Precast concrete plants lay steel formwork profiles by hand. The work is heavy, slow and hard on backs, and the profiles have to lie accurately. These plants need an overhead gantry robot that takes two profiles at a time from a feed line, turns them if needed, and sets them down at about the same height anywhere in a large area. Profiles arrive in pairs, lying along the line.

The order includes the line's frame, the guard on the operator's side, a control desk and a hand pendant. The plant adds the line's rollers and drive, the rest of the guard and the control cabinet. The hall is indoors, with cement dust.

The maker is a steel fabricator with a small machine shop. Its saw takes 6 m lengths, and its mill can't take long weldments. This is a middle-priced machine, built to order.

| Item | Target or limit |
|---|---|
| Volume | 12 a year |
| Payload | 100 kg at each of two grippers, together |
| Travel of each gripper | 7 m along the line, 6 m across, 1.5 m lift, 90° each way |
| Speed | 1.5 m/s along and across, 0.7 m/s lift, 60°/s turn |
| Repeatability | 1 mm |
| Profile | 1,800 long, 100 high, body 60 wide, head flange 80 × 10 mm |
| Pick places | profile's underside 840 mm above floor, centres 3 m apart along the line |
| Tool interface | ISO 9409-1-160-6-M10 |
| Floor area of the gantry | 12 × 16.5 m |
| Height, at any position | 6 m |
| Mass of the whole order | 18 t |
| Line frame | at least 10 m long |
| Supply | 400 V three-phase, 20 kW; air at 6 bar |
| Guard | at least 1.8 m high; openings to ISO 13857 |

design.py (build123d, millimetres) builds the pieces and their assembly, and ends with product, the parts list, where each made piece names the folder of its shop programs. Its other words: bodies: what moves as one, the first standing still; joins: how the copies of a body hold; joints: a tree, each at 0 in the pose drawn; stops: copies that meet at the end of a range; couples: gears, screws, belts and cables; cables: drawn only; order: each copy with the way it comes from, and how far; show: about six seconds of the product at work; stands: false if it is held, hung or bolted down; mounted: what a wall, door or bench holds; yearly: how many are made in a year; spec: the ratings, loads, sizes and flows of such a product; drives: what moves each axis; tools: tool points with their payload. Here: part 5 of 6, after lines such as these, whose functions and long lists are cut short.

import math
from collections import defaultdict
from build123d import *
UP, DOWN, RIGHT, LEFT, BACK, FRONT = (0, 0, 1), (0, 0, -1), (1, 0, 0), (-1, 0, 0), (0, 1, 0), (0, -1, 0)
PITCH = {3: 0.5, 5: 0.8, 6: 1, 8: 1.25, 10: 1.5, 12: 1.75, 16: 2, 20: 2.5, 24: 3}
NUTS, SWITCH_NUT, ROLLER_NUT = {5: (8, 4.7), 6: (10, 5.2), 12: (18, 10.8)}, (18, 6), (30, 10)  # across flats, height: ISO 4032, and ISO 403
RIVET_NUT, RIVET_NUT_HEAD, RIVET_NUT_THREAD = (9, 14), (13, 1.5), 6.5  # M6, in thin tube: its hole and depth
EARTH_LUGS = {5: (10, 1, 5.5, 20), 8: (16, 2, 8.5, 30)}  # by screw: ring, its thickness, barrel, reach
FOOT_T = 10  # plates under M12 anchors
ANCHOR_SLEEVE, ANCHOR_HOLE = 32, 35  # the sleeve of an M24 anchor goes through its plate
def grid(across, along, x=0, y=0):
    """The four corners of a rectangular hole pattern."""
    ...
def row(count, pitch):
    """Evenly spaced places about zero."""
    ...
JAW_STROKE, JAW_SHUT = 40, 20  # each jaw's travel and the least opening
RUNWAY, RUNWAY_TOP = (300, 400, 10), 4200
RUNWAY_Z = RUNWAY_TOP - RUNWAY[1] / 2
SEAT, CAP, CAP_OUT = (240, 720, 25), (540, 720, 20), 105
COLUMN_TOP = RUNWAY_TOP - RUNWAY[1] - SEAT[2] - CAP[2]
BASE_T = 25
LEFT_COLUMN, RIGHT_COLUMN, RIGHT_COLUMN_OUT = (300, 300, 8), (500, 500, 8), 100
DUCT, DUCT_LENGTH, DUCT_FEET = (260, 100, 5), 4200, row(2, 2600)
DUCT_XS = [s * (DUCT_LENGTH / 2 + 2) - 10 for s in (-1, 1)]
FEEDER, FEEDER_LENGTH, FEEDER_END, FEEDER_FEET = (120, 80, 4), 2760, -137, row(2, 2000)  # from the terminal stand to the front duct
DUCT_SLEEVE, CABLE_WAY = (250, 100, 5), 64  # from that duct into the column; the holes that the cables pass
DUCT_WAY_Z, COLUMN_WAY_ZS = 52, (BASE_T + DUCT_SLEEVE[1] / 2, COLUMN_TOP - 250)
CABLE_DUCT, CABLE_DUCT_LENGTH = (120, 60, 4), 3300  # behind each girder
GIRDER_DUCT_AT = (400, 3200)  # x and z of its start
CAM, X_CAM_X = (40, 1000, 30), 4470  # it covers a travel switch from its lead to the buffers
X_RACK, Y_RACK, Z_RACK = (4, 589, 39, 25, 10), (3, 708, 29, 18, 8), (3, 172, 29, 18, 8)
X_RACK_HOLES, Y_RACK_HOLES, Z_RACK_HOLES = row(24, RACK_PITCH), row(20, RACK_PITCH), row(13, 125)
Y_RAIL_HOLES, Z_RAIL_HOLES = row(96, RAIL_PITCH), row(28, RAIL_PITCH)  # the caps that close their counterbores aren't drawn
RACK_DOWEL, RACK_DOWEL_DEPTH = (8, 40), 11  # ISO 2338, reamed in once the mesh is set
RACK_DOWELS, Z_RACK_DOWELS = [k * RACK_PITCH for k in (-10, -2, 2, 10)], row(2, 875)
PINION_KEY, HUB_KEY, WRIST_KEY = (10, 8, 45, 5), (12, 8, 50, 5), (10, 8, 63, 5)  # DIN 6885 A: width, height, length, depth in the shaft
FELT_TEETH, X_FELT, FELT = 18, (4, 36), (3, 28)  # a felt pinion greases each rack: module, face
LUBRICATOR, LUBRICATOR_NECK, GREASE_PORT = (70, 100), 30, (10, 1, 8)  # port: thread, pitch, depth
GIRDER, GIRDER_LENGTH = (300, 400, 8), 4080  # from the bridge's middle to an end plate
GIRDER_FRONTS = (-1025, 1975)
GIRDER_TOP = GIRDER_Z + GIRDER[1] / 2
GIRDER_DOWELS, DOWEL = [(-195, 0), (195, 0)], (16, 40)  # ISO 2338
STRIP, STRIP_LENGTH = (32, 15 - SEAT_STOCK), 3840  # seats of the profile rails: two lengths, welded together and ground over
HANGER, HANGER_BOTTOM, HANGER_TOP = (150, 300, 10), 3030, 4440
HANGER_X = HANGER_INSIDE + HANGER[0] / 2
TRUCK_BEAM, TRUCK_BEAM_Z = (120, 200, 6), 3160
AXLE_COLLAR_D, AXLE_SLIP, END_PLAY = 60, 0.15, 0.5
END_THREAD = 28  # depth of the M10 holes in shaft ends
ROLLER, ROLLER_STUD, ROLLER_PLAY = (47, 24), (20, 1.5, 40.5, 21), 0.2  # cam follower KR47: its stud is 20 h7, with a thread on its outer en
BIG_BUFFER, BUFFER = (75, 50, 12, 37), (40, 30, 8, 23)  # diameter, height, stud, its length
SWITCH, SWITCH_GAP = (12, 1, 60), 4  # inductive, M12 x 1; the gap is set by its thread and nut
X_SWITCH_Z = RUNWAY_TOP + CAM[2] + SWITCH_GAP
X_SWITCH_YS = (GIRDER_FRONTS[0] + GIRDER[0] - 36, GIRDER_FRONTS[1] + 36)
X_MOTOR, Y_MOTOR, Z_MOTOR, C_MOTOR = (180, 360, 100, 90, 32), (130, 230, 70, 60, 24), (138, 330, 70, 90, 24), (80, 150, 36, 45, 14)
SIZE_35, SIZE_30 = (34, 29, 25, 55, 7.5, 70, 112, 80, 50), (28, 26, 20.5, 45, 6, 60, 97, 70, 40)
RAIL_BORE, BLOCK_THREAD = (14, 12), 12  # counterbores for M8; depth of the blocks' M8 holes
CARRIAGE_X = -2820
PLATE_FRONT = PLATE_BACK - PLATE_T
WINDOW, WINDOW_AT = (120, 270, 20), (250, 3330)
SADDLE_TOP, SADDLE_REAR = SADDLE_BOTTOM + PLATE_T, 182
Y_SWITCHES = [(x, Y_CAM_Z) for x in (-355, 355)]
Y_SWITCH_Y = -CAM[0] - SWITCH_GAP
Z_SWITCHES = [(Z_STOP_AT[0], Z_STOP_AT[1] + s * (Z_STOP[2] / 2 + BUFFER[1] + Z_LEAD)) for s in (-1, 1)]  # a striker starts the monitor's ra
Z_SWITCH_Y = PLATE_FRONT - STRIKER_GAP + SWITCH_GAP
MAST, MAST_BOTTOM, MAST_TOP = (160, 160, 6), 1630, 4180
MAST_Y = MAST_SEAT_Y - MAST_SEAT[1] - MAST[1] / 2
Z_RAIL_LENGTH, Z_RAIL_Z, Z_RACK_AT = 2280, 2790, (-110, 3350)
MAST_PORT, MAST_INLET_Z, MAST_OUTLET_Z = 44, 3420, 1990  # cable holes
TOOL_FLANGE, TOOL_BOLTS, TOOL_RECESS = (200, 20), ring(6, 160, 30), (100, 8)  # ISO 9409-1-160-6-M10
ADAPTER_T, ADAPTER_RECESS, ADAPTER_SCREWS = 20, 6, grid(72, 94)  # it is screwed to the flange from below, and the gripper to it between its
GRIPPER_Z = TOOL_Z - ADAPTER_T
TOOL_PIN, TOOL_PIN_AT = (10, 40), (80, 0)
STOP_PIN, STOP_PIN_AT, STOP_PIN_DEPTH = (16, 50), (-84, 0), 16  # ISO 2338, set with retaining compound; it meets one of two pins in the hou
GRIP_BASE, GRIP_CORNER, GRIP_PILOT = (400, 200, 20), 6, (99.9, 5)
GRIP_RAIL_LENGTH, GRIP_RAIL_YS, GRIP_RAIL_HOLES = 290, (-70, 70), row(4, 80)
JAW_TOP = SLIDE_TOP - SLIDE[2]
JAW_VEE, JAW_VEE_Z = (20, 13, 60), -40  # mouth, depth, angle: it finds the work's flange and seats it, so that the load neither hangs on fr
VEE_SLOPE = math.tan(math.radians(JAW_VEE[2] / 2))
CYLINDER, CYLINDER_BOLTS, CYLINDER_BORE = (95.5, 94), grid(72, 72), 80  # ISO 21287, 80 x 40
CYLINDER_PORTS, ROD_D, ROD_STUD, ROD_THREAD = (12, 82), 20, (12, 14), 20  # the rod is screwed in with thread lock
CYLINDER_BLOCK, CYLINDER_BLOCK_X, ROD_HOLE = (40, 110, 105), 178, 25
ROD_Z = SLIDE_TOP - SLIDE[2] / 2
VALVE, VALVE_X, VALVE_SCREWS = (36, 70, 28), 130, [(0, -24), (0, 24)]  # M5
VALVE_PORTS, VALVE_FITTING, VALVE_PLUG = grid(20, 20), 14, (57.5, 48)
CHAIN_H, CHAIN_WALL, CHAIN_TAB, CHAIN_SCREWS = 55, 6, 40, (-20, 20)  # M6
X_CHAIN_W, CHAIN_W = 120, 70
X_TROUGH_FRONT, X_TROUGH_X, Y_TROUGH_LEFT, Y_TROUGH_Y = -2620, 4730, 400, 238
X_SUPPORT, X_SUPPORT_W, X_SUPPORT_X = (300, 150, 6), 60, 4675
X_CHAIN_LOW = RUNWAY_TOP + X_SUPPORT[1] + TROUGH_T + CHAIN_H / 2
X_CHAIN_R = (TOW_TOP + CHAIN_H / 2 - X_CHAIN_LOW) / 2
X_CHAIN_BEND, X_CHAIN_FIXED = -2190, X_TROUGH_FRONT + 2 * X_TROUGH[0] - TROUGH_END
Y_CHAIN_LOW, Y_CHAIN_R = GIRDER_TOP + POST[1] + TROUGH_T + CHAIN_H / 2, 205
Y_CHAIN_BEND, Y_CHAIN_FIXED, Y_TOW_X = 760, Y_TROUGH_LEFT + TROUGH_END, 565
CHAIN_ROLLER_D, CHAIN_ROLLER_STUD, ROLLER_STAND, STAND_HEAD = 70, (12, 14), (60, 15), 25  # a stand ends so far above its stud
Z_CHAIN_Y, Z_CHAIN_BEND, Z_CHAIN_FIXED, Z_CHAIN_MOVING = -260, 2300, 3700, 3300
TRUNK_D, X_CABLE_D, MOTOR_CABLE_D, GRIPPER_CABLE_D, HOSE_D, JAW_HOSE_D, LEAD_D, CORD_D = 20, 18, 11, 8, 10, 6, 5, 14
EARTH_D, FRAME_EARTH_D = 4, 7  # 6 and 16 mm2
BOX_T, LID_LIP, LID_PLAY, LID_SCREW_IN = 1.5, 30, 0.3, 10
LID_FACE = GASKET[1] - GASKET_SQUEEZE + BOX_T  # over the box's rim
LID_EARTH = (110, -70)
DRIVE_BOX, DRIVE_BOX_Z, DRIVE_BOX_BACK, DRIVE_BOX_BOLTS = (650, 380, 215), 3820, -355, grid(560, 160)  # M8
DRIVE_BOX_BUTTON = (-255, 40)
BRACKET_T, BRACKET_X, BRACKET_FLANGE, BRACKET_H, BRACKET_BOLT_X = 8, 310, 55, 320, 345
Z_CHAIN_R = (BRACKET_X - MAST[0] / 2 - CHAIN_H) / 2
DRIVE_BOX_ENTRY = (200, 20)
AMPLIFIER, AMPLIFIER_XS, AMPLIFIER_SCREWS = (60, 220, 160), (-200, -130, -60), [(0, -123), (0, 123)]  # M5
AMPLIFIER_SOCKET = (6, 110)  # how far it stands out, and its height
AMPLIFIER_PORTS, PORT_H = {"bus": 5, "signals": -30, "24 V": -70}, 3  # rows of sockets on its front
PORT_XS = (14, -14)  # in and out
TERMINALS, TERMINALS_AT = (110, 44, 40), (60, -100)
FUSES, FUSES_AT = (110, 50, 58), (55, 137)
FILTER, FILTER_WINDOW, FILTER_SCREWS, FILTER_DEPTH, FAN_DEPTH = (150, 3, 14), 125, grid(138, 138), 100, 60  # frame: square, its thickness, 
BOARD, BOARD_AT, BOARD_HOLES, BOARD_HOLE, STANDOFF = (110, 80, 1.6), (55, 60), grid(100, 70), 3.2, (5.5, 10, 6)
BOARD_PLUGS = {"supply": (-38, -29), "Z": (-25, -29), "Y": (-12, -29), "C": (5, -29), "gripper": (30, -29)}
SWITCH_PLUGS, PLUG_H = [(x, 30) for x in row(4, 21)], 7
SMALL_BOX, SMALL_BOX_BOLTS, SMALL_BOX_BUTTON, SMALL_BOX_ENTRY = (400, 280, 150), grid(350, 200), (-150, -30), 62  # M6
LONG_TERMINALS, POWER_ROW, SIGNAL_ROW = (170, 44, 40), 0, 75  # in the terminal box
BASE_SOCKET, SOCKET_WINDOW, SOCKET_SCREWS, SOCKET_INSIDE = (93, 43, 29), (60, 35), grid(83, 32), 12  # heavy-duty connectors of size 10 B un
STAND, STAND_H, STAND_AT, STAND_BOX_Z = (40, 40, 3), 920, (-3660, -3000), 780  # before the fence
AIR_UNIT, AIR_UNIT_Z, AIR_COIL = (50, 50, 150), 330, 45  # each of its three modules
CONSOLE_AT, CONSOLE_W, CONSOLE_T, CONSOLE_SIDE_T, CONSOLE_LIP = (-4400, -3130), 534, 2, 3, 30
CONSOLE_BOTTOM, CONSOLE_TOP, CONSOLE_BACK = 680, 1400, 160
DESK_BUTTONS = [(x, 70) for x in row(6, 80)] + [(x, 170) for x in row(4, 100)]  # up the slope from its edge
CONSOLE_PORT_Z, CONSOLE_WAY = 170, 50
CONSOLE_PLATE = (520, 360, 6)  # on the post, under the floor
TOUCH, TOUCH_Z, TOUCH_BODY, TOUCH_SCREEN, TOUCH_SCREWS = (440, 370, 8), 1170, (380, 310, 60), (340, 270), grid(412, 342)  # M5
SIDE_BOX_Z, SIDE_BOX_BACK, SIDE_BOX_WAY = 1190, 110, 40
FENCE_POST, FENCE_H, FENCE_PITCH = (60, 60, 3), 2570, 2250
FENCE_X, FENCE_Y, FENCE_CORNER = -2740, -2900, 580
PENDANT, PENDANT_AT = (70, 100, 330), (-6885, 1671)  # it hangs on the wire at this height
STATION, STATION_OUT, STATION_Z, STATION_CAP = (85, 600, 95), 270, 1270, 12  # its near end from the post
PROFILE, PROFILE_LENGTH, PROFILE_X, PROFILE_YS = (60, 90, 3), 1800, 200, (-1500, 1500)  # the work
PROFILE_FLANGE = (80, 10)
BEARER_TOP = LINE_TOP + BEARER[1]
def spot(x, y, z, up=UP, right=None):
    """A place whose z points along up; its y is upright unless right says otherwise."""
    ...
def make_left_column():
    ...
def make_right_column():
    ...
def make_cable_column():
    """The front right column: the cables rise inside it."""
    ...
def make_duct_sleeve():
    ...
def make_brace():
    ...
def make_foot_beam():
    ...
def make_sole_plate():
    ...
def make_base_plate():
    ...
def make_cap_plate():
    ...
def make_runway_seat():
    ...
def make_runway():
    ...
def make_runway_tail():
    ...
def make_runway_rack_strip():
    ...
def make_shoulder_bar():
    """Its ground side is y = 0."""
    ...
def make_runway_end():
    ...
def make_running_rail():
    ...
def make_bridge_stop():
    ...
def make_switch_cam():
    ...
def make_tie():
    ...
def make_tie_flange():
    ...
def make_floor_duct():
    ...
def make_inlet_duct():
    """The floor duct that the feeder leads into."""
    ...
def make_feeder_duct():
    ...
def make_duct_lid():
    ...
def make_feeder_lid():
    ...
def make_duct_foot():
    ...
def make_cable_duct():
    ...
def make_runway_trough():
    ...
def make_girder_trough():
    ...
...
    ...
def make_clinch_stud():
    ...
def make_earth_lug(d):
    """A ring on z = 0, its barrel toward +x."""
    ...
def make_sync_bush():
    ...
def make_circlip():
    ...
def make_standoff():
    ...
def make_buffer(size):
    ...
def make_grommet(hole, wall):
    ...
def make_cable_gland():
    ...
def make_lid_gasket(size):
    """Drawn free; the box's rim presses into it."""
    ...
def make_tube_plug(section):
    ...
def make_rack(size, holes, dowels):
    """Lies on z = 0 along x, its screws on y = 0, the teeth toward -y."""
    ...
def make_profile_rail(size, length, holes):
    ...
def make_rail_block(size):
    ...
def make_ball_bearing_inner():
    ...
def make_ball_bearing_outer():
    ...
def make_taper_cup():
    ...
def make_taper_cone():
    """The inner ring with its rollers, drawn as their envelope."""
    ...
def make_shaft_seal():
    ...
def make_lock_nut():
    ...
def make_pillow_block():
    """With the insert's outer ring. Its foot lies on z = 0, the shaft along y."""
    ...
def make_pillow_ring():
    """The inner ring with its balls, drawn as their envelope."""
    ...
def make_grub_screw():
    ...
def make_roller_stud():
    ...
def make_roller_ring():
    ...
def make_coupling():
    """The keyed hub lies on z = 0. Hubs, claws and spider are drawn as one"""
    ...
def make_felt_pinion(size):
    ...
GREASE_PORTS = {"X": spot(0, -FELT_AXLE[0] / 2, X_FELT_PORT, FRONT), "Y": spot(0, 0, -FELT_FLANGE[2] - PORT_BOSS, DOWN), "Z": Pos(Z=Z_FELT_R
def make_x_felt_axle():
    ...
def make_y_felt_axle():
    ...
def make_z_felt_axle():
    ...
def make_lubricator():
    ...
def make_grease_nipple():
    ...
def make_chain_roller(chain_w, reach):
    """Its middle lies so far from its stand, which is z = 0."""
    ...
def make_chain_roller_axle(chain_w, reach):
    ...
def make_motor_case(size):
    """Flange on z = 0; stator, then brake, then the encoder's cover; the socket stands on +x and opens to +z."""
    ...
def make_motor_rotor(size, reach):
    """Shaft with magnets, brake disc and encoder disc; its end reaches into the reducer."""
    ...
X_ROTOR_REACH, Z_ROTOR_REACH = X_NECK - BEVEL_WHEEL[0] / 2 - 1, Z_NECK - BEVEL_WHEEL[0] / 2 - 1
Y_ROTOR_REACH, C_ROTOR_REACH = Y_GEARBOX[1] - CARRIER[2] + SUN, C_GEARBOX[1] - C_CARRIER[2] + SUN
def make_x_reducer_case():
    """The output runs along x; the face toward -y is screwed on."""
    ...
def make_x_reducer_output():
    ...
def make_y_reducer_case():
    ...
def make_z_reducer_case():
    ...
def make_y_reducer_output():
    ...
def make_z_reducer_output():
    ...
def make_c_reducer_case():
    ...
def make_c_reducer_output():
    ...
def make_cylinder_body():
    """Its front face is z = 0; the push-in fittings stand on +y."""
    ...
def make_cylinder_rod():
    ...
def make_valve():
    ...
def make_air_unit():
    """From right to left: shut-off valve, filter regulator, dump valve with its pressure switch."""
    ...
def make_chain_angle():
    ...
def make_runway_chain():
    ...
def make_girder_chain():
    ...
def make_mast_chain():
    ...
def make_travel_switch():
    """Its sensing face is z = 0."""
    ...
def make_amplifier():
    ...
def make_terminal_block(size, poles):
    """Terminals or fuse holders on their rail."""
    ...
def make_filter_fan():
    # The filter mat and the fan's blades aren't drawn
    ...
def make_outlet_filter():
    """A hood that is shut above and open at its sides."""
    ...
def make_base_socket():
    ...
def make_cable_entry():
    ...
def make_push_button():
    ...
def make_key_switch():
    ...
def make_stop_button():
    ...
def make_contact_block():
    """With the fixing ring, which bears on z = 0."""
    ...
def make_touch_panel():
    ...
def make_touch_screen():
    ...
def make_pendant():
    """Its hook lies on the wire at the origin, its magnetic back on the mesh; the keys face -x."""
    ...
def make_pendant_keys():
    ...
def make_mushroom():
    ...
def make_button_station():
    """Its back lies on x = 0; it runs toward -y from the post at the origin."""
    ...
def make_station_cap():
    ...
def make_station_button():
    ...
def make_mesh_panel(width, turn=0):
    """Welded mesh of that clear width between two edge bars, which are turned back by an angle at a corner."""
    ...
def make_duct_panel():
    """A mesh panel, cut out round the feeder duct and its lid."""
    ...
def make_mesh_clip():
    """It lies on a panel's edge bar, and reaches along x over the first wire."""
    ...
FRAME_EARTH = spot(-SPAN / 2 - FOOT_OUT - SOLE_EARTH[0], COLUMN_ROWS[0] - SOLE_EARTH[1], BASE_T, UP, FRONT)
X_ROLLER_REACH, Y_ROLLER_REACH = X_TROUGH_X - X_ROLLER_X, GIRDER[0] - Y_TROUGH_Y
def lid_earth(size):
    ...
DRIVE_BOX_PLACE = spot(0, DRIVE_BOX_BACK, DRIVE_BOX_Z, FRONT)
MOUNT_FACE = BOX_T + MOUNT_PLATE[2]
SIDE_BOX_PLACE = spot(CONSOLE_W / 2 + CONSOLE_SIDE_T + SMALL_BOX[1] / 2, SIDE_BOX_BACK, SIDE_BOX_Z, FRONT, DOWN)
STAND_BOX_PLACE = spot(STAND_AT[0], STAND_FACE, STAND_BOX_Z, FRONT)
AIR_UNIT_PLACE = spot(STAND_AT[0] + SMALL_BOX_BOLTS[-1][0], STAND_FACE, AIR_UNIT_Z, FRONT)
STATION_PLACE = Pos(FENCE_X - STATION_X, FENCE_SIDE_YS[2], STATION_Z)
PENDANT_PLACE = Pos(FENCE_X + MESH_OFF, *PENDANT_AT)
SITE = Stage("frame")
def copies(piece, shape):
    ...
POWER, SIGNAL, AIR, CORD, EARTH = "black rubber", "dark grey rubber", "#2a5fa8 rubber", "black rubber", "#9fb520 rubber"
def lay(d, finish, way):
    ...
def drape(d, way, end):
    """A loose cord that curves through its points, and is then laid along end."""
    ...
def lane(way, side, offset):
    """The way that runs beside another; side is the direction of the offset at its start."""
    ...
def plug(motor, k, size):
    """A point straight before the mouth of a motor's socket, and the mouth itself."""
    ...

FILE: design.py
ON_BRIDGE = SITE.sub(body="bridge")
TERMINAL_BOX = SITE.sub(STAND_BOX_PLACE)
TERMINAL_SIDE = (-TERMINALS[1] / 2, 25)  # where wires enter a terminal strip: y and z
FLOOR_Z = TRUNK_D / 2 + 2
DUCT_Y = GIRDER[0] + CABLE_DUCT[0] / 2  # from a girder's front face
DUCT_Z = GIRDER_DUCT_AT[1] + CABLE_DUCT[2] + FLOOR_Z
DROP_X, DROP_Y = GIRDER_LENGTH - 100, GIRDER_FRONTS[0] + DUCT_Y  # where the cables come down to the bridge
X_CHAIN_HIGH, Y_CHAIN_HIGH = X_CHAIN_LOW + 2 * X_CHAIN_R, Y_CHAIN_LOW + 2 * Y_CHAIN_R
RISER_Y, UNDER_TROUGH = CAP[1] / 2 + 40, RUNWAY_TOP + X_SUPPORT[2] + FLOOR_Z
# In a round bundle from the terminal stand through the feeder and the floor duct, and up inside the right column
FLOOR_WAY = SITE.via((STAND_AT[0], FEEDER_END - FEEDER_LENGTH, DUCT_WAY_Z), (STAND_AT[0], 0, DUCT_WAY_Z), (3800, 0, DUCT_WAY_Z), (4100, 0, COLUMN_WAY_ZS[0]), (X_TROUGH_X, 0, COLUMN_WAY_ZS[0]),
                     (X_TROUGH_X, 0, COLUMN_WAY_ZS[1]), (X_TROUGH_X, RISER_Y, COLUMN_WAY_ZS[1]), (X_TROUGH_X, RISER_Y, COLUMN_TOP))
# Then side by side under the trough and through the runway chain
MAIN_WAY = SITE.via((X_TROUGH_X, RISER_Y, RUNWAY_Z), (X_TROUGH_X, RISER_Y, UNDER_TROUGH), (X_TROUGH_X, X_CHAIN_FIXED + 200, UNDER_TROUGH), (X_TROUGH_X, X_CHAIN_FIXED + 200, X_CHAIN_LOW),
                    (X_TROUGH_X, X_CHAIN_BEND - X_CHAIN_R, X_CHAIN_LOW, X_CHAIN_R), (X_TROUGH_X, X_CHAIN_BEND - X_CHAIN_R, X_CHAIN_HIGH, X_CHAIN_R)) + \
    ON_BRIDGE.via((X_TROUGH_X, DROP_Y, X_CHAIN_HIGH), (DROP_X, DROP_Y, X_CHAIN_HIGH), (DROP_X, DROP_Y, 3700))
STRIP_TOP = BOX_T + LONG_TERMINALS[2]


def from_terminal(hole, low, front=False, signal=False):
    """From the power or the signal terminals of the terminal box through a hole of its entry plate, and down to a height."""
    x, depth = row(5, 25)[hole], SMALL_BOX_ENTRY + row(2, 26)[front]
    start = [(x, SIGNAL_ROW - 12, z) for z in (STRIP_TOP, depth + 25)] if signal else [(x, *TERMINAL_SIDE), (x, -45, TERMINAL_SIDE[1])]
    return TERMINAL_BOX.via(*start, (x, 22 - SMALL_BOX[1] / 2, depth), (x, low - STAND_BOX_Z, depth))


def to_bridge(across, up, offset):
    """A cable's way from the feeder to the bridge, by its place in the bundle and in the chain."""
    return lane(lane(FLOOR_WAY, RIGHT, across), UP, up) + lane(MAIN_WAY, RIGHT, offset)


def along_girder(k, offset):
    """From the foot of the drop into a girder's duct; the way to the rear girder lies on the truck beam."""
    y, front = GIRDER_FRONTS[k] + DUCT_Y + offset, DROP_Y + offset
    beam_x, beam_z = HANGER_X + offset, TRUCK_BEAM_Z + TRUCK_BEAM[1] / 2 + FLOOR_Z
    across = [(DROP_X, front, 3520), (beam_x, -250, beam_z), (beam_x, GIRDER_FRONTS[1] - 600, beam_z), (DROP_X + offset, GIRDER_FRONTS[1] - 150, 3520), (DROP_X + offset, y, 3520)] * k
    return ON_BRIDGE.via(*across, (DROP_X + offset * k, y, DUCT_Z), (GIRDER_DUCT_AT[0] - 300 + 2 * offset, y, DUCT_Z))


def through_girder_chain(k, offset, lane_y):
    """Up from the duct's end and through the chain, to the top of its bend."""
    x, y, bend = GIRDER_DUCT_AT[0] - 300 + 2 * offset, GIRDER_FRONTS[k] + Y_TROUGH_Y + lane_y, Y_CHAIN_BEND + Y_CHAIN_R
    return ON_BRIDGE.via((x, GIRDER_FRONTS[k] + DUCT_Y + offset, GIRDER_TOP - 50), (x, y, Y_CHAIN_LOW), (bend, y, Y_CHAIN_LOW, Y_CHAIN_R), (bend, y, Y_CHAIN_HIGH, Y_CHAIN_R))


def wire_gripper(hand):
    top, (plug_y, plug_z) = VALVE[2] + VALVE_FITTING, VALVE_PLUG
    fitting, high = ROD_Z + CYLINDER[0] / 2 + 16, top + ADAPTER_T + 30
    for u, v in VALVE_PORTS:
        side, port = math.copysign(1, u), CYLINDER_BLOCK_X + CYLINDER_BLOCK[0] / 2 + CYLINDER_PORTS[v > 0]
        round_flange = [(VALVE_X + u, 10 * v, high), (-TOOL_FLANGE[0] / 2, 10 * v, high)] if side < 0 else []
        lay(JAW_HOSE_D, AIR, hand.via((VALVE_X + u, v, top), (VALVE_X + u, v, high), *round_flange, (side * port, 0, high), (side * port, 0, fitting)))
    lay(LEAD_D, SIGNAL, hand.via((VALVE_X + 10, -plug_y, plug_z - 11), (VALVE_X + 32, -plug_y, plug_z - 11), (VALVE_X + 32, plug_y, plug_z - 11), (VALVE_X + 10, plug_y, plug_z - 11)))
    for side in (-1, 1):
        x, y, z = side * (CYLINDER_BLOCK_X + CYLINDER_BLOCK[0] / 2 + CYLINDER[1] / 2), -GRIP_BASE[1] / 2 - 15, plug_z - 11 + 4 * side
        lay(3, SIGNAL, hand.via((VALVE_X, -plug_y - 11, z), (VALVE_X, y, z), (x, y, z), (x, y, ROD_Z), (x, -CYLINDER[0] / 2, ROD_Z)))


def wire_lid_button(box, size, button, terminal, y):
    depth = size[2] - 72
    lay(LEAD_D, SIGNAL, box.via((*button, size[2] + LID_FACE - BOX_T - 48), (*button, depth), (button[0], y, depth), (terminal[0], y, depth), (*terminal[:2], depth), terminal))


def from_lug(stage, seat, d=5):
    """Out of the barrel of an earth lug, and straight on."""
    _, t, barrel, reach = EARTH_LUGS[d]
    return stage.sub(seat).via(*[(reach + out, 0, barrel / 2 + t / 4) for out in (0, 5 * d)])


def wire_earth(box, size, stud, terminal):
    """From the earth poles of the terminal strip to the box's stud, and with slack to the lid's."""
    x, y, z = terminal
    over, slack = z + 25, size[2] - 45
    lay(EARTH_D, EARTH, from_lug(box, stud * Pos(Z=BOX_T)) + box.via((stud.position.X + 45, y, over), (x, y, over), terminal))
    lay(EARTH_D, EARTH, from_lug(box, lid_earth(size) * Pos(Z=BOX_T)) + box.via((LID_EARTH[0] + 45, y + 70, slack), (x - 8.5, y + 70, slack), (x - 8.5, y, slack), (x - 8.5, y, z)))

def wire_handling_unit(k, trunk, hose):
    n = k + 1
    carriage = SITE.sub(Pos(CARRIAGE_X, GIRDER_FRONTS[k]), f"carriage {n}")
    box, mast, hand = carriage.sub(DRIVE_BOX_PLACE), carriage.sub(body=f"mast {n}"), carriage.sub(Pos(0, MAST_Y, GRIPPER_Z), f"gripper {n}")
    world = SITE.sub(body=carriage.body)
    inner, outer = (DRIVE_BOX_ENTRY[0] + x for x in row(2, 26))
    levels = [DRIVE_BOX_Z + DRIVE_BOX_ENTRY[1] + z for z in row(5, 25)]
    terminal = lambda x, y=12: (TERMINALS_AT[0] + x, TERMINALS_AT[1] + y, MOUNT_FACE + TERMINALS[2])
    socket = lambda x, y: (BOARD_AT[0] + x, BOARD_AT[1] + y, MOUNT_FACE + STANDOFF[1] + BOARD[2] + PLUG_H)
    socket_y, socket_z = AMPLIFIER[1] / 2 + AMPLIFIER_SOCKET[0], MOUNT_FACE + AMPLIFIER_SOCKET[1]

    def leave(start, depth, x, level):
        """From a terminal or a socket on the board to a hole of the entry plate."""
        return box.via(start, (*start[:2], depth), (x, levels[level] - DRIVE_BOX_Z, depth))

    def from_amplifier(i, x, level):
        low = -socket_y - 62 + 12 * i
        return box.via((AMPLIFIER_XS[i], -socket_y, socket_z), (AMPLIFIER_XS[i], low, socket_z), (280 - 70 * i, low, socket_z), (x, levels[level] - DRIVE_BOX_Z, socket_z))

    def through_mast_chain(offset, z):
        x0, x1, y, low = BRACKET_X - CHAIN_H / 2, (MAST[0] + CHAIN_H) / 2, Z_CHAIN_Y + offset, Z_CHAIN_BEND - Z_CHAIN_R
        return carriage.via((x0, y, z)) + mast.via((x0, y, low, Z_CHAIN_R), (x1, y, low, Z_CHAIN_R), (x1, y, MAST_INLET_Z), (offset, y, MAST_INLET_Z))

    def to_gripper(offset, end):
        loop = MAST_Y - MAST[1] / 2 - 130
        return mast.via((offset, Z_CHAIN_Y + offset, MAST_OUTLET_Z + 200), (offset, MAST_Y, MAST_OUTLET_Z), (offset, loop, MAST_OUTLET_Z), (offset, loop, MAST_OUTLET_Z - 150)) + \
            hand.via((VALVE_X + 2 * offset, -240, 120 + offset), (*end[:2], 120 + offset), end)

    lay(TRUNK_D, POWER, trunk + through_girder_chain(k, -15 + 20 * k, 8) + carriage.via((outer, Y_TROUGH_Y + 8, Y_CHAIN_HIGH), (outer, -265, Y_CHAIN_HIGH), (outer, -265, levels[3])) + leave(terminal(40), 175, outer, 3)[::-1])
    lay(HOSE_D, AIR, hose + through_girder_chain(k, 15 + 20 * k, -12) + carriage.via((BRACKET_X - CHAIN_H / 2, Y_TROUGH_Y - 12, Y_CHAIN_HIGH)) + through_mast_chain(11, Y_CHAIN_HIGH) +
        to_gripper(11, (VALVE_X, 0, VALVE[2] + VALVE_FITTING)))
    for i, (motor, size, level, y) in enumerate((("Z", Z_MOTOR, 4, -300), ("Y", Y_MOTOR, 3, -250))):
        before, mouth = plug(motor, k, size)
        high = before[2] + 30 * i
        lay(MOTOR_CABLE_D, POWER, from_amplifier(i, inner, level) + carriage.via((inner, y, levels[level]), (inner, y, high), (inner, before[1] - GIRDER_FRONTS[k], high)) + world.via((*before[:2], high), mouth))
    before, mouth = plug("C", k, C_MOTOR)
    lay(MOTOR_CABLE_D, POWER, from_amplifier(2, outer, 1) + carriage.via((outer, Z_CHAIN_Y - 40, levels[1])) + through_mast_chain(-10, levels[1]) + mast.via((-10, Z_CHAIN_Y - 10, MAST_OUTLET_Z + 300)) +
        SITE.sub(body=mast.body).via(before, mouth))
    lay(GRIPPER_CABLE_D, SIGNAL, leave(socket(*BOARD_PLUGS["gripper"]), 70, outer, 0) + carriage.via((outer, Z_CHAIN_Y + 1, levels[0])) + through_mast_chain(1, levels[0]) + to_gripper(1, (VALVE_X, -VALVE_PLUG[0], VALVE_PLUG[1])))
    for (x, z), column, at in zip(Y_SWITCHES, (inner, outer), SWITCH_PLUGS[2:]):
        tail, y, across = Y_SWITCH_Y - SWITCH[2], PLATE_FRONT - 4, SADDLE_TOP + 10
        lay(LEAD_D, SIGNAL, leave(socket(*at), 60, column, 2) + carriage.via((column, y, levels[2]), (column, y, across), (x, y, across), (x, y, z + 80), (x, tail - 26, z + 40), (x, tail - 26, z), (x, tail, z)))
    for level, ((x, z), at) in enumerate(zip(Z_SWITCHES[::-1], SWITCH_PLUGS)):
        tail, y, window, through = Z_SWITCH_Y + SWITCH[2], -200 + 20 * level, WINDOW_AT[0] - 30 + 10 * level, max(z, WINDOW_AT[1] - 100)
        lay(LEAD_D, SIGNAL, leave(socket(*at), 80, inner, level) + carriage.via((inner, y, levels[level]), (window, y, through), (window, tail + 22, through), (x, tail + 22, z), (x, tail, z)))

    fuse = lambda x, y: (FUSES_AT[0] + x, FUSES_AT[1] + y, MOUNT_FACE + FUSES[2])
    port = lambda i, name, x=0: (AMPLIFIER_XS[i] + x, AMPLIFIER_PORTS[name], MOUNT_FACE + AMPLIFIER[2] + PORT_H)
    raised = lambda at, depth: (*at[:2], depth)

    def jump(d, finish, start, depth, end, *between):
        """From one terminal or socket to another, at a depth in the box."""
        lay(d, finish, box.via(start, *(raised(at, depth) for at in (start, *between, end)), end))

    jump(CORD_D, POWER, terminal(21), 130, fuse(17, -12))
    for i, (x, axis) in enumerate(zip(AMPLIFIER_XS, "ZYC")):
        start, high, depth = fuse(34 - 34 * i, 12), socket_y + 50 - 10 * i, socket_z + 20 - 10 * i
        lay(GRIPPER_CABLE_D, POWER, box.via(start, raised(start, depth), (-20, high, depth), (x, high, socket_z), (x, socket_y, socket_z)))
        plug_at, signals = socket(*BOARD_PLUGS[axis]), port(i, "signals")
        jump(LEAD_D, SIGNAL, plug_at, signals[2] + 32 - 7 * i, signals, (plug_at[0], signals[1]))
    for name, start in (("bus", terminal(-47)), ("24 V", terminal(-38))):  # each runs on from amplifier to amplifier
        first = port(2, name, PORT_XS[0])
        beside, over = (first[0] + 34, first[1]), first[2] + 20
        lay(LEAD_D, SIGNAL, box.via(start, raised(start, 100), raised(beside, 130), raised(beside, over), raised(first, over), first))
        for i in (2, 1):
            jump(LEAD_D, SIGNAL, port(i, name, PORT_XS[1]), over, port(i - 1, name, PORT_XS[0]))
    jump(LEAD_D, SIGNAL, terminal(-13), 70, socket(*BOARD_PLUGS["supply"]))
    hub = DRIVE_BOX[0] / 2 - FAN_DEPTH
    lay(LEAD_D, SIGNAL, box.via((hub, 0, FILTER_DEPTH), (hub - 20, 0, FILTER_DEPTH), (hub - 20, TERMINALS_AT[1] - 12, FILTER_DEPTH), raised(terminal(47, -12), FILTER_DEPTH), terminal(47, -12)))
    wire_lid_button(box, DRIVE_BOX, DRIVE_BOX_BUTTON, terminal(4, -12), -160)
    wire_earth(box, DRIVE_BOX, DRIVE_BOX_EARTH, terminal(30, -12))
    wire_gripper(hand)


def wire_gantry():
    for k, side in enumerate((-1, 1)):
        x, y, z = (AIR_UNIT_PLACE * Pos(-1.5 * AIR_UNIT[0], -10 * side, 3 + AIR_UNIT[1] / 2)).position
        air = SITE.via((x, y, z), (x - 65 + 20 * k, y, z), (x - 65 + 20 * k, y, DUCT_WAY_Z - 20))
        wire_handling_unit(k, from_terminal(1 + k, DUCT_WAY_Z) + to_bridge(10.5 * side, 0, -21 + 22 * k) + along_girder(k, -15 + 20 * k), air + to_bridge(8 * side, -20, 33 + 12 * k) + along_girder(k, 15 + 20 * k))
    before, mouth = plug("X", 0, X_MOTOR)
    x, y = GIRDER_DUCT_AT[0] - 380, DROP_Y - 40
    lay(X_CABLE_D, POWER, from_terminal(0, DUCT_WAY_Z + 18) + to_bridge(0, 18, -42) + along_girder(0, -40) + ON_BRIDGE.via((x, y + 250, 3700), (x, before[1], 3700), (x, *before[1:]), before, mouth))
    tail = X_SWITCH_Z + SWITCH[2]
    for k, (y, way) in enumerate(zip(X_SWITCH_YS, (1, -1))):
        gap, turn = HANGER_X + HANGER[0] / 2 + 13, y + 25 * way
        down = [(DROP_X, DROP_Y + 23, 3600), (HANGER_X - 30, -250, 3265), (HANGER_X - 30, turn - 500, 3265), (gap, turn - 400, 3600), (gap, turn, 3600)] if k else [(DROP_X, DROP_Y + 16, 3600), (gap, DROP_Y + 160, 3600), (gap, turn, 3600)]
        lay(LEAD_D, SIGNAL, from_terminal(3 + k, DUCT_WAY_Z - 14, signal=True) + to_bridge(-19 * way, -14, 16 + 7 * k) + ON_BRIDGE.via(*down, (gap, turn, tail + 35), (X_CAM_X, y, tail + 35), (X_CAM_X, y, tail)))
    x, z, lug = STAND_AT[0] - 20, DUCT_WAY_Z + 14, from_lug(SITE, FRAME_EARTH, 8)[::-1]
    end, (lug_x, lug_y, lug_z) = DUCT_XS[0] - DUCT_LENGTH / 2 - 30, lug[0][1]
    lay(FRAME_EARTH_D, EARTH, from_terminal(1, z, front=True) + SITE.via((x, FEEDER_END - FEEDER_LENGTH, z), (x, -60, z), (end, -60, z), (end, lug_y - 45, lug_z), (lug_x, lug_y - 45, lug_z)) + lug)
    x, y, z = (AIR_UNIT_PLACE * Pos(-AIR_UNIT[0], AIR_UNIT[0] / 2 + AIR_COIL, 3 + AIR_UNIT[1] / 2)).position
    lay(LEAD_D, SIGNAL, from_terminal(2, z + 120, front=True, signal=True) + SITE.via((x, y, z + 60), (x, y, z)))
    for face, (y, d) in zip(SOCKET_FACES, ((None, CORD_D), (None, CORD_D), (POWER_ROW - 12, CORD_D), (SIGNAL_ROW - 12, MOTOR_CABLE_D))):  # two DC links, the X motor, the controls
        x, inside, depth = (face * Pos(Z=-SOCKET_INSIDE)).position
        pole = math.copysign(74, x)
        last = [(x, inside + 35, depth), (pole, -55, TERMINAL_SIDE[1]), (pole, *TERMINAL_SIDE)] if y is None else [(x, inside + 35, depth), (pole, y - 60, depth), (pole, y, depth), (pole, y, STRIP_TOP)]
        lay(d, POWER, TERMINAL_BOX.via((x, inside, depth), *last))


# The pendant's cord lies in loops before the fence, and runs on behind the posts
PENDANT_LOOPS = [(-2750, -6830, 450), (-2830, -6700, 40), (-2920, -6440, 8), (-3050, -6050, 8), (-3550, -5980, 8), (-3960, -6160, 8), (-3700, -6570, 8), (-3290, -6410, 22), (-3350, -6070, 22),
                 (-3580, -6120, 22), (-3460, -6310, 8), (-3030, -6030, 22), (-2800, -5900, 8), (-2730, -6140, 8), (-2990, -6300, 22), (-3460, -6020, 36), (-3840, -6380, 22), (-3630, -6810, 8),
                 (-3220, -6790, 8), (-2895, -6490, 22), (-2740, -6260, 8), (-2660, -6110, 8), (-2510, -5550, 8), (-2780, -4810, 8), (-2820, -4220, 8), (-2550, -3750, 8), (-2580, -3300, 8), (-3150, -2680, 8), (-3470, -2720, 8), (-3575, -2880, 8), (-3590, -3020, 30)]


def wire_controls():
    console = SITE.sub(Pos(*CONSOLE_AT))
    side_box, desk = console.sub(SIDE_BOX_PLACE), console.sub(DESK_FACE)
    cord_start = lambda hole: from_terminal(hole, 210, front=True, signal=True)
    x, y, z = (PENDANT_PLACE * Pos(-PENDANT[0] / 2, 0, -PENDANT[2] - 30)).position
    drape(CORD_D, SITE.via((x, y, z), (x, y, z - 150), *PENDANT_LOOPS), cord_start(4)[::-1])
    x, y, z = (STATION_PLACE * Pos(-STATION[0] / 2, -STATION_OUT, -25)).position
    post = STATION_PLACE.position.Y + 70
    lay(GRIPPER_CABLE_D, CORD, SITE.via((x, y, z), (x, post, z), (x, post, 4), (FENCE_X + 330, post + 300, 4), (FENCE_X + 330, FENCE_Y - 350, 4, 400), (FENCE_X - 420, FENCE_Y + 280, 4, 300), (STAND_AT[0] + 105, FENCE_Y + 200, 4, 100),
                                        (STAND_AT[0] + 105, STAND_AT[1] - 50, 4)) + cord_start(3)[::-1])

    def into_side_box(offset):
        x, y, z = CONSOLE_W / 2 - 50 + abs(offset), SIDE_BOX_BACK - SMALL_BOX_ENTRY, SIDE_BOX_Z + offset
        return console.via((x, y + 50, z - 200), (x, y, z)) + side_box.via((-offset, -90, SMALL_BOX_ENTRY), (-2 * offset, -45, TERMINAL_SIDE[1]), (-2 * offset, *TERMINAL_SIDE))

    floor = SITE.via((STAND_AT[0] - 95, STAND_AT[1] - 50, 8), (STAND_AT[0] - 95, FENCE_Y + 150, 8), (-4500, -2450, 8, 400), (-5350, -2150, 8, 150), (-5400, -2600, 8, 150), (-4990, -2850, 8, 400), (CONSOLE_AT[0] - 250, CONSOLE_AT[1], 8))
    lay(CORD_D, CORD, cord_start(0) + floor + console.via((-130, 0, CONSOLE_PORT_Z), (15, 0, CONSOLE_PORT_Z), (0, 0, CONSOLE_BOTTOM - 60), (0, 0, CONSOLE_BOTTOM + 80)) + into_side_box(0))
    for up, offset in ((DESK_BUTTONS[0][1], -9.5), (DESK_BUTTONS[-1][1], 9.5)):
        first = min(x for x, y in DESK_BUTTONS if y == up)
        # One loom runs along each row of contact blocks; its single wires aren't drawn
        lay(LEAD_D, SIGNAL, desk.via((first, up, -CONSOLE_T - 48 - LEAD_D / 2), (CONSOLE_W / 2 - 30, up, -CONSOLE_T - 48 - LEAD_D / 2)) + into_side_box(offset))
    lay(LEAD_D, SIGNAL, console.via((100, TOUCH_BODY[2], TOUCH_Z - 120), (100, TOUCH_BODY[2] + 40, TOUCH_Z - 120)) + into_side_box(-14.5))
    for box, y in ((side_box, 0), (TERMINAL_BOX, SIGNAL_ROW)):
        wire_lid_button(box, SMALL_BOX, SMALL_BOX_BUTTON, (-47, y + 12, STRIP_TOP), y + 48)
        wire_earth(box, SMALL_BOX, SMALL_BOX_EARTH, (47, 12, STRIP_TOP))


wire_gantry()
wire_controls()


# ======================================== the product ========================================
S355 = "structural steel S355"
GREY, RED, PALE, DARK = "#7d8894 paint", "#7a1c22 paint", "#c6c9c4 paint", "#25272a paint"
GUIDE_35 = "profile rail and carriage 35, standard, rail cut to length, 49.5 kN, with grease nipple"
GUIDE_30 = "profile rail and carriage 30, standard, rail cut to length, 38.7 kN, with grease nipple"
ENERGY_CHAIN = "energy chain, 55 high, 70 or 120 wide, made up to length and radius, with end brackets"
GEAR_MOTORS = {
    "X": "servo motor 6 kW, 19 N m, 3000 rpm, safety-rated absolute encoder, thermal protector, brake 32 N m, on a bevel gearbox 10:1 with two output ends",
    "Y": "servo motor 2 kW, 6.4 N m, 3000 rpm, safety-rated absolute encoder, thermal protector, brake 9 N m, on a planetary reducer 7:1",
    "Z": "servo motor 3 kW, 138 flange, 9.5 N m, 3000 rpm, safety-rated absolute encoder, thermal protector, brake 25 N m, on a right-angle planetary reducer 16:1",
    "C": "servo motor 400 W, 1.27 N m, 3000 rpm, safety-rated absolute encoder, thermal protector, brake 2 N m, on a planetary reducer 100:1",
}
FELT_PINIONS = {axis: f"felt lubricating pinion, module {size[0]}, {FELT_TEETH} teeth, on a {axle} axle with a grease port" for axis, size, axle in (("X", X_FELT, "long"), ("Y", FELT, "flanged"), ("Z", FELT, "short"))}
CHAIN_ROLLERS = {wide: f"support roller {CHAIN_ROLLER_D} for an energy chain {wide} wide, on its axle with M12 stud" for wide in (X_CHAIN_W, CHAIN_W)}


def made(folder, material, finish, **more):
    return {"folder": folder, "material": material, "finish": finish, **more}


def bought(name, material, finish, grams=None, **more):
    return {"bought": name, "material": material, "finish": finish, **({"grams": grams} if grams else {}), **more}


def stud(d, length, pitch=None, start=0):
    return [{"male": True, "d": d, "pitch": pitch or PITCH[d], "from": [0, 0, start], "to": [0, 0, start - length]}]


def tapped(face, spots, d, depth, pitch=None):
    return [{"male": False, "d": d, "pitch": pitch or PITCH[d], "from": list((face * Pos(*p)).position), "to": list((face * Pos(*p, -depth)).position)} for p in spots]


def block_threads(size):
    return tapped(Pos(Z=size[3]), grid(size[8], size[8]), 8, BLOCK_THREAD)


def grease_port(axis):
    thread, pitch, deep = GREASE_PORT
    return tapped(GREASE_PORTS[axis], [(0, 0)], thread, deep + 2, pitch)


def end_thread(reach):
    return tapped(spot(0, 0, END_PLAY - reach, DOWN), [(0, 0)], 10, END_THREAD)


def both(**moves):
    """The same move of both handling units."""
    names = {"carriage": "carriage {}", "mast": "mast {}", "gripper": "gripper {}", "jaw": "jaw {}", "lift": "profile {}.slide", "turn": "profile {}.turn"}
    return {names[axis].format(n): value for axis, value in moves.items() for n in (1, 2)}


PICK_X, PICK_Y = PROFILE_YS[0] - GIRDER_FRONTS[0] - MAST_Y, PROFILE_X - CARRIAGE_X
PICK_Z, PICK_LIFT = BEARER_TOP + PROFILE[1] + PROFILE_FLANGE[1] / 2 - GRIPPER_Z - JAW_TOP - JAW_VEE_Z, 900
PICK_JAW = JAW_STROKE - (PROFILE_FLANGE[0] - JAW_SHUT - (JAW_VEE[0] - PROFILE_FLANGE[1]) / VEE_SLOPE) / 2  # the flange seats on both flanks of each groove

if __name__ == "__main__":
    assembly = Compound(children=[
        *copies("Sole plate", make_sole_plate()),  # Sole plate
        *copies("Foot beam", make_foot_beam()),  # Foot beam
        *copies("Left column", make_left_column()),  # Left column
        *copies("Brace", make_brace()),  # Brace
        *copies("Cap plate", make_cap_plate()),  # Cap plate
        *copies("Anchor M24", make_anchor(24, BASE_T, ANCHOR_SLEEVE)),  # Anchor M24
        *copies("Runway", make_runway()),  # Runway
        *copies("Runway tail", make_runway_tail()),  # Runway tail
        *copies("Runway rack strip", make_runway_rack_strip()),  # Runway rack strip
        *copies("Shoulder bar", make_shoulder_bar()),  # Shoulder bar
        *copies("Runway end", make_runway_end()),  # Runway end
        *copies("Runway seat", make_runway_seat()),  # Runway seat
        *copies("Running rail", make_running_rail()),  # Running rail
        *copies("Bridge stop", make_bridge_stop()),  # Bridge stop
        *copies("Runway rack", make_rack(X_RACK, X_RACK_HOLES, RACK_DOWELS)),  # Runway rack
        *copies("Rack dowel", make_dowel(RACK_DOWEL)),  # Rack dowel
        *copies("Screw M10x40", make_socket_screw(10, 40)),  # Screw M10x40
        *copies("Base plate", make_base_plate()),  # Base plate
        *copies("Right column", make_right_column()),  # Right column
        *copies("Cable column", make_cable_column()),  # Cable column
        *copies("Duct sleeve", make_duct_sleeve()),  # Duct sleeve
        *copies("Column grommet", make_grommet(CABLE_WAY, RIGHT_COLUMN[2])),  # Column grommet
        *copies("Switch cam", make_switch_cam()),  # Switch cam
        *copies("Runway trough support", make_runway_trough_support()),  # Runway trough support
        *copies("Runway roller stand", make_runway_roller_stand()),  # Runway roller stand
        *copies("Tie", make_tie()),  # Tie
        *copies("Tie flange", make_tie_flange()),  # Tie flange
        *copies("Washer M12", make_washer(12)),  # Washer M12
        *copies("Bolt M12x30", make_hex_bolt(12, 30)),  # Bolt M12x30
        *copies("Floor duct", make_floor_duct()),  # Floor duct
        *copies("Inlet duct", make_inlet_duct()),  # Inlet duct
        *copies("Duct grommet", make_grommet(CABLE_WAY, DUCT[2])),  # Duct grommet
        *copies("Duct lid", make_duct_lid()),  # Duct lid
        *copies("Feeder duct", make_feeder_duct()),  # Feeder duct
        *copies("Feeder lid", make_feeder_lid()),  # Feeder lid
        *copies("Duct foot", make_duct_foot()),  # Duct foot
        *copies("Anchor M12", make_anchor(12, FOOT_T)),  # Anchor M12
        *copies("Earth lug M8", make_earth_lug(8)),  # Earth lug M8
        *copies("Screw M8x20 with thread lock", make_socket_screw(8, 20)),  # Screw M8x20 with thread lock
        *copies("Line beam", make_line_beam()),  # Line beam
        *copies("Line leg", make_line_leg()),  # Line leg
        *copies("Line foot", make_line_foot()),  # Line foot
        *copies("Line bearer", make_line_bearer()),  # Line bearer
        *copies("Girder", make_girder()),  # Girder
        *copies("Girder tail", make_girder_tail()),  # Girder tail
        *copies("Girder cam", make_switch_cam()),  # Girder cam
        *copies("Girder end", make_girder_end()),  # Girder end
        *copies("Seating strip", make_seating_strip()),  # Seating strip
        *copies("Girder rack strip", make_girder_rack_strip()),  # Girder rack strip
        *copies("Carriage stop", make_carriage_stop()),  # Carriage stop
        *copies("Girder trough support", make_girder_trough_support()),  # Girder trough support
        *copies("Girder duct", make_cable_duct()),  # Girder duct
        *copies("Girder roller stand", make_girder_roller_stand()),  # Girder roller stand
        *copies("Bearing post", make_bearing_post()),  # Bearing post
        *copies("Bearing pad", make_bearing_pad()),  # Bearing pad
        *copies("Drive plate", make_drive_plate()),  # Drive plate
        *copies("Carriage block", make_rail_block(SIZE_35)),  # Carriage block
        *copies("Carriage rail", make_profile_rail(SIZE_35, 2 * STRIP_LENGTH, Y_RAIL_HOLES)),  # Carriage rail
        *copies("Screw M8x30", make_socket_screw(8, 30)),  # Screw M8x30
        *copies("Girder rack", make_rack(Y_RACK, Y_RACK_HOLES, RACK_DOWELS)),  # Girder rack
        *copies("Truck beam", make_truck_beam()),  # Truck beam
        *copies("Hanger", make_hanger()),  # Hanger
        *copies("Axle sleeve", make_axle_sleeve()),  # Axle sleeve
        *copies("Hanger cap", make_hanger_cap()),  # Hanger cap
        *copies("Hanger flange", make_hanger_flange()),  # Hanger flange
        *copies("Axle", make_axle()),  # Axle
        *copies("Axle washer", make_axle_washer()),  # Axle washer
        *copies("Button screw M10x25 with thread lock", make_button_screw(10, 25)),  # Button screw M10x25 with thread lock
        *copies("Wheel", make_wheel()),  # Wheel
        *copies("Wheel bearing outer ring", make_ball_bearing_outer()),  # Wheel bearing outer ring
        *copies("Wheel bearing inner ring", make_ball_bearing_inner()),  # Wheel bearing inner ring
        *copies("Bearing spacer", make_bearing_spacer()),  # Bearing spacer
        *copies("Girder dowel", make_dowel(DOWEL)),  # Girder dowel
        *copies("Bolt M20x45", make_hex_bolt(20, 45)),  # Bolt M20x45
        *copies("Switch lug", make_switch_lug()),  # Switch lug
        *copies("Tow post", make_tow_post()),  # Tow post
        *copies("Tow arm", make_tow_arm()),  # Tow arm
        *copies("Hook plate", make_hook_plate()),  # Hook plate
        *copies("Screw M10x30", make_socket_screw(10, 30)),  # Screw M10x30
        *copies("Bridge buffer", make_buffer(BIG_BUFFER)),  # Bridge buffer
        *copies("Nut M12", make_nut(12)),  # Nut M12
        *copies("Travel switch", make_travel_switch()),  # Travel switch
        *copies("Switch nut", make_nut(SWITCH[0], SWITCH_NUT)),  # Switch nut
        *copies("Roller bar", make_roller_bar()),  # Roller bar
        *copies("Side roller stud", make_roller_stud()),  # Side roller stud
        *copies("Side roller ring", make_roller_ring()),  # Side roller ring
        *copies("Roller nut", make_nut(ROLLER_STUD[0], ROLLER_NUT)),  # Roller nut
        *copies("Screw M10x70", make_socket_screw(10, 70)),  # Screw M10x70
        *copies("X motor case", make_motor_case(X_MOTOR)),  # X motor case
        *copies("X motor rotor", make_motor_rotor(X_MOTOR, X_ROTOR_REACH)),  # X motor rotor
        *copies("X reducer output", make_x_reducer_output()),  # X reducer output
        *copies("X reducer case", make_x_reducer_case()),  # X reducer case
        *copies("Hub key", make_key(HUB_KEY)),  # Hub key
        *copies("Long cross shaft", make_long_cross_shaft()),  # Long cross shaft
        *copies("Coupling", make_coupling()),  # Coupling
        *copies("Shaft journal", make_shaft_journal()),  # Shaft journal
        *copies("Pillow block", make_pillow_block()),  # Pillow block
        *copies("Pillow block ring", make_pillow_ring()),  # Pillow block ring
        *copies("Grub screw", make_grub_screw()),  # Grub screw
        *copies("Pinion key", make_key(PINION_KEY)),  # Pinion key
        *copies("Runway pinion", make_runway_pinion()),  # Runway pinion
        *copies("Pinion washer", make_pinion_washer()),  # Pinion washer
        *copies("Short cross shaft", make_short_cross_shaft()),  # Short cross shaft
        *copies("Screw M10x35", make_socket_screw(10, 35)),  # Screw M10x35
        *copies("Washer M16", make_washer(16)),  # Washer M16
        *copies("Bolt M16x45", make_hex_bolt(16, 45)),  # Bolt M16x45
        *copies("X felt axle", make_x_felt_axle()),  # X felt axle
        *copies("X felt pinion", make_felt_pinion(X_FELT)),  # X felt pinion
        *copies("Lubricator", make_lubricator()),  # Lubricator
        *copies("Carriage plate", make_carriage_plate()),  # Carriage plate
        *copies("Saddle", make_saddle()),  # Saddle
        *copies("Head upright", make_head_upright()),  # Head upright
        *copies("Head beam", make_head_beam()),  # Head beam
        *copies("Head arm", make_head_arm()),  # Head arm
        *copies("Head arm cap", make_head_arm_cap()),  # Head arm cap
        *copies("Tow hanger", make_tow_hanger()),  # Tow hanger
        *copies("Tow foot", make_tow_foot()),  # Tow foot
        *copies("Mast stop", make_mast_stop()),  # Mast stop
        *copies("Buffer", make_buffer(BUFFER)),  # Buffer
        *copies("Mast", make_mast()),  # Mast
        *copies("Mast foot", make_mast_foot()),  # Mast foot
        *copies("Mast seat", make_mast_seat()),  # Mast seat
        *copies("Striker", make_striker()),  # Striker
        *copies("Size 30 block", make_rail_block(SIZE_30)),  # Size 30 block
        *copies("Mast rail", make_profile_rail(SIZE_30, Z_RAIL_LENGTH, Z_RAIL_HOLES)),  # Mast rail
        *copies("Screw M8x25", make_socket_screw(8, 25)),  # Screw M8x25
        *copies("Mast rack", make_rack(Z_RACK, Z_RACK_HOLES, Z_RACK_DOWELS)),  # Mast rack
        *copies("Mast grommet", make_grommet(MAST_PORT, MAST[2])),  # Mast grommet
        *copies("Hatch cover", make_hatch_cover()),  # Hatch cover
        *copies("Mast plug", make_tube_plug(MAST)),  # Mast plug
        *copies("Wrist housing", make_wrist_housing()),  # Wrist housing
        *copies("Wrist bearing cup", make_taper_cup()),  # Wrist bearing cup
        *copies("Wrist bearing cone", make_taper_cone()),  # Wrist bearing cone
        *copies("Wrist seal", make_shaft_seal()),  # Wrist seal
        *copies("Wrist spindle", make_wrist_spindle()),  # Wrist spindle
        *copies("Stop pin", make_dowel(STOP_PIN)),  # Stop pin
        *copies("Grease nipple", make_grease_nipple()),  # Grease nipple
        *copies("Lock nut", make_lock_nut()),  # Lock nut
        *copies("Gripper base", make_gripper_base()),  # Gripper base
        *copies("Sync pin", make_sync_pin()),  # Sync pin
        *copies("Jaw rail", make_profile_rail(SIZE_30, GRIP_RAIL_LENGTH, GRIP_RAIL_HOLES)),  # Jaw rail
        *copies("Jaw slide", make_jaw_slide()),  # Jaw slide
        *copies("Jaw", make_jaw()),  # Jaw
        *copies("Jaw holder", make_jaw_holder()),  # Jaw holder
        *copies("Screw M8x60", make_socket_screw(8, 60)),  # Screw M8x60
        *copies("Washer M8", make_washer(8)),  # Washer M8
        *copies("Sync rack", make_sync_rack()),  # Sync rack
        *copies("Screw M8x40 with thread lock", make_socket_screw(8, 40)),  # Screw M8x40 with thread lock
        *copies("Cylinder block", make_cylinder_block()),  # Cylinder block
        *copies("Jaw cylinder body", make_cylinder_body()),  # Jaw cylinder body
        *copies("Jaw cylinder rod", make_cylinder_rod()),  # Jaw cylinder rod
        *copies("Screw M10x55", make_socket_screw(10, 55)),  # Screw M10x55
        *copies("Screw M8x40", make_socket_screw(8, 40)),  # Screw M8x40
        *copies("Sync pinion", make_sync_pinion()),  # Sync pinion
        *copies("Sync bush", make_sync_bush()),  # Sync bush
        *copies("Circlip", make_circlip()),  # Circlip
        *copies("Gripper valve", make_valve()),  # Gripper valve
        *copies("Screw M5x40", make_socket_screw(5, 40)),  # Screw M5x40
        *copies("Tool pin", make_dowel(TOOL_PIN)),  # Tool pin
        *copies("Tool adapter", make_tool_adapter()),  # Tool adapter
        *copies("Screw M10x25", make_socket_screw(10, 25)),  # Screw M10x25
        *copies("Wrist plate", make_wrist_plate()),  # Wrist plate
        *copies("C motor case", make_motor_case(C_MOTOR)),  # C motor case
        *copies("C motor rotor", make_motor_rotor(C_MOTOR, C_ROTOR_REACH)),  # C motor rotor

        *copies("C reducer output", make_c_reducer_output()),  # C reducer output
        *copies("C reducer case", make_c_reducer_case()),  # C reducer case
        *copies("Wrist key", make_key(WRIST_KEY)),  # Wrist key
        *copies("Screw M8x35", make_socket_screw(8, 35)),  # Screw M8x35
        *copies("Z motor case", make_motor_case(Z_MOTOR)),  # Z motor case
        *copies("Z motor rotor", make_motor_rotor(Z_MOTOR, Z_ROTOR_REACH)),  # Z motor rotor
        *copies("Z reducer output", make_z_reducer_output()),  # Z reducer output
        *copies("Z reducer case", make_z_reducer_case()),  # Z reducer case
        *copies("Pinion", make_pinion()),  # Pinion
        *copies("Z felt axle", make_z_felt_axle()),  # Z felt axle
        *copies("Z felt pinion", make_felt_pinion(FELT)),  # Z felt pinion
        *copies("Y motor case", make_motor_case(Y_MOTOR)),  # Y motor case
        *copies("Y motor rotor", make_motor_rotor(Y_MOTOR, Y_ROTOR_REACH)),  # Y motor rotor
        *copies("Y reducer output", make_y_reducer_output()),  # Y reducer output
        *copies("Y reducer case", make_y_reducer_case()),  # Y reducer case
        *copies("Y felt axle", make_y_felt_axle()),  # Y felt axle
        *copies("Y felt pinion", make_felt_pinion(FELT)),  # Y felt pinion
        *copies("Box bracket", make_box_bracket()),  # Box bracket
        *copies("Drive box", make_drive_box()),  # Drive box
        *copies("Clinch stud", make_clinch_stud()),  # Clinch stud
        *copies("Earth lug M5", make_earth_lug(5)),  # Earth lug M5
        *copies("Nut M5", make_nut(5)),  # Nut M5
        *copies("Cable entry", make_cable_entry()),  # Cable entry
        *copies("Tapping screw", make_tapping_screw()),  # Tapping screw
        *copies("Mounting plate", make_mounting_plate()),  # Mounting plate
        *copies("Servo amplifier", make_amplifier()),  # Servo amplifier
        *copies("Screw M5x12", make_socket_screw(5, 12)),  # Screw M5x12
        *copies("Terminal block", make_terminal_block(TERMINALS, 12)),  # Terminal block
        *copies("Fuse block", make_terminal_block(FUSES, 6)),  # Fuse block
        *copies("Filter fan", make_filter_fan()),  # Filter fan
        *copies("Outlet filter", make_outlet_filter()),  # Outlet filter
        *copies("Standoff", make_standoff()),  # Standoff
        *copies("Interface board", make_interface_board()),  # Interface board
        *copies("Screw M3x6", make_socket_screw(3, 6)),  # Screw M3x6
        *copies("Drive box lid", make_drive_box_lid()),  # Drive box lid
        *copies("Drive box lid gasket", make_lid_gasket(DRIVE_BOX)),  # Drive box lid gasket
        *copies("Black button", make_push_button()),  # Black button
        *copies("Contact block", make_contact_block()),  # Contact block
        *copies("Chain angle", make_chain_angle()),  # Chain angle
        *copies("Mast chain", make_mast_chain()),  # Mast chain
        *copies("Screw M6x12 with thread lock", make_socket_screw(6, 12)),  # Screw M6x12 with thread lock
        *copies("Girder trough", make_girder_trough()),  # Girder trough
        *copies("Girder chain", make_girder_chain()),  # Girder chain
        *copies("Screw M6x16", make_socket_screw(6, 16)),  # Screw M6x16
        *copies("Nut M6", make_nut(6)),  # Nut M6
        *copies("Girder chain roller axle", make_chain_roller_axle(CHAIN_W, Y_ROLLER_REACH)),  # Girder chain roller axle
        *copies("Girder chain roller", make_chain_roller(CHAIN_W, Y_ROLLER_REACH)),  # Girder chain roller
        *copies("Runway trough", make_runway_trough()),  # Runway trough
        *copies("Runway chain", make_runway_chain()),  # Runway chain
        *copies("Runway chain roller axle", make_chain_roller_axle(X_CHAIN_W, X_ROLLER_REACH)),  # Runway chain roller axle
        *copies("Runway chain roller", make_chain_roller(X_CHAIN_W, X_ROLLER_REACH)),  # Runway chain roller
        *copies("Post foot", make_post_foot()),  # Post foot
        *copies("Stand leg", make_stand_leg()),  # Stand leg
        *copies("Rivet nut", make_rivet_nut()),  # Rivet nut
        *copies("Small box", make_small_box()),  # Small box
        *copies("Terminal box", make_terminal_box()),  # Terminal box
        *copies("Base socket", make_base_socket()),  # Base socket
        *copies("Power terminals", make_terminal_block(LONG_TERMINALS, 13)),  # Power terminals
        *copies("Signal terminals", make_terminal_block(LONG_TERMINALS, 26)),  # Signal terminals
        *copies("Screw M6x20", make_socket_screw(6, 20)),  # Screw M6x20
        *copies("Small box lid", make_small_box_lid()),  # Small box lid
        *copies("Small box lid gasket", make_lid_gasket(SMALL_BOX)),  # Small box lid gasket
        *copies("Blue button", make_push_button()),  # Blue button
        *copies("Air service unit", make_air_unit()),  # Air service unit
        *copies("Fence post", make_fence_post()),  # Fence post
        *copies("Post plug", make_tube_plug(FENCE_POST)),  # Post plug
        *copies("Corner post", make_fence_post()),  # Corner post
        *copies("Station arm", make_station_arm()),  # Station arm
        *copies("Button station", make_button_station()),  # Button station
        *copies("Station stop", make_mushroom()),  # Station stop
        *copies("Station cap", make_station_cap()),  # Station cap
        *copies("Station green button", make_station_button()),  # Station green button
        *copies("Station white button", make_station_button()),  # Station white button
        *copies("Station red button", make_station_button()),  # Station red button
        *copies("Screw M6x40", make_socket_screw(6, 40)),  # Screw M6x40
        *copies("Mesh panel", make_mesh_panel(FENCE_PITCH - FENCE_POST[0])),  # Mesh panel
        *copies("Corner panel", make_mesh_panel((FENCE_CORNER + RIVET_NUT_HEAD[1]) * math.sqrt(2), 45)),  # Corner panel
        *copies("Duct panel", make_duct_panel()),  # Duct panel
        *copies("Mesh clip", make_mesh_clip()),  # Mesh clip
        *copies("Pendant", make_pendant()),  # Pendant
        *copies("Pendant keys", make_pendant_keys()),  # Pendant keys
        *copies("Pendant stop", make_mushroom()),  # Pendant stop
        *copies("Console foot", make_console_foot()),  # Console foot
        *copies("Console post", make_console_post()),  # Console post
        *copies("Console gusset", make_console_gusset()),  # Console gusset
        *copies("Console plate", make_console_plate()),  # Console plate
        *copies("Console floor", make_console_floor()),  # Console floor
        *copies("Console desk", make_console_desk()),  # Console desk
        *copies("Console front", make_console_front()),  # Console front
        *copies("Console left side", make_console_left_side()),  # Console left side
        *copies("Console right side", make_console_right_side()),  # Console right side
        *copies("Console grommet", make_grommet(SIDE_BOX_WAY, CONSOLE_SIDE_T)),  # Console grommet
        *copies("Post grommet", make_grommet(CONSOLE_WAY, CONSOLE_T + CONSOLE_PLATE[2])),  # Post grommet
        *copies("Cable gland", make_cable_gland()),  # Cable gland
        *copies("Touch panel", make_touch_panel()),  # Touch panel
        *copies("Touch screen", make_touch_screen()),  # Touch screen
        *copies("Screw M5x8", make_socket_screw(5, 8)),  # Screw M5x8
        *copies("Green button", make_push_button()),  # Green button
        *copies("White button", make_push_button()),  # White button
        *copies("Yellow button", make_push_button()),  # Yellow button
        *copies("Stop button", make_stop_button()),  # Stop button
        *copies("Mode switch", make_key_switch()),  # Mode switch
        *copies("Console cover", make_console_cover()),  # Console cover
        *copies("Formwork profile", make_formwork_profile()),  # Formwork profile
    ])

product = {
    "name": "Overhead gantry robot",
    "yearly": 12,
    "pieces": {
        "Sole plate": made("sole_plate", S355, GREY),
        "Foot beam": made("foot_beam", S355, GREY),
        "Left column": made("left_column", S355, GREY),
        "Brace": made("brace", S355, GREY),
        "Cap plate": made("cap_plate", S355, GREY),
        "Runway": made("runway", S355, GREY),
        "Runway tail": made("runway_tail", S355, GREY),
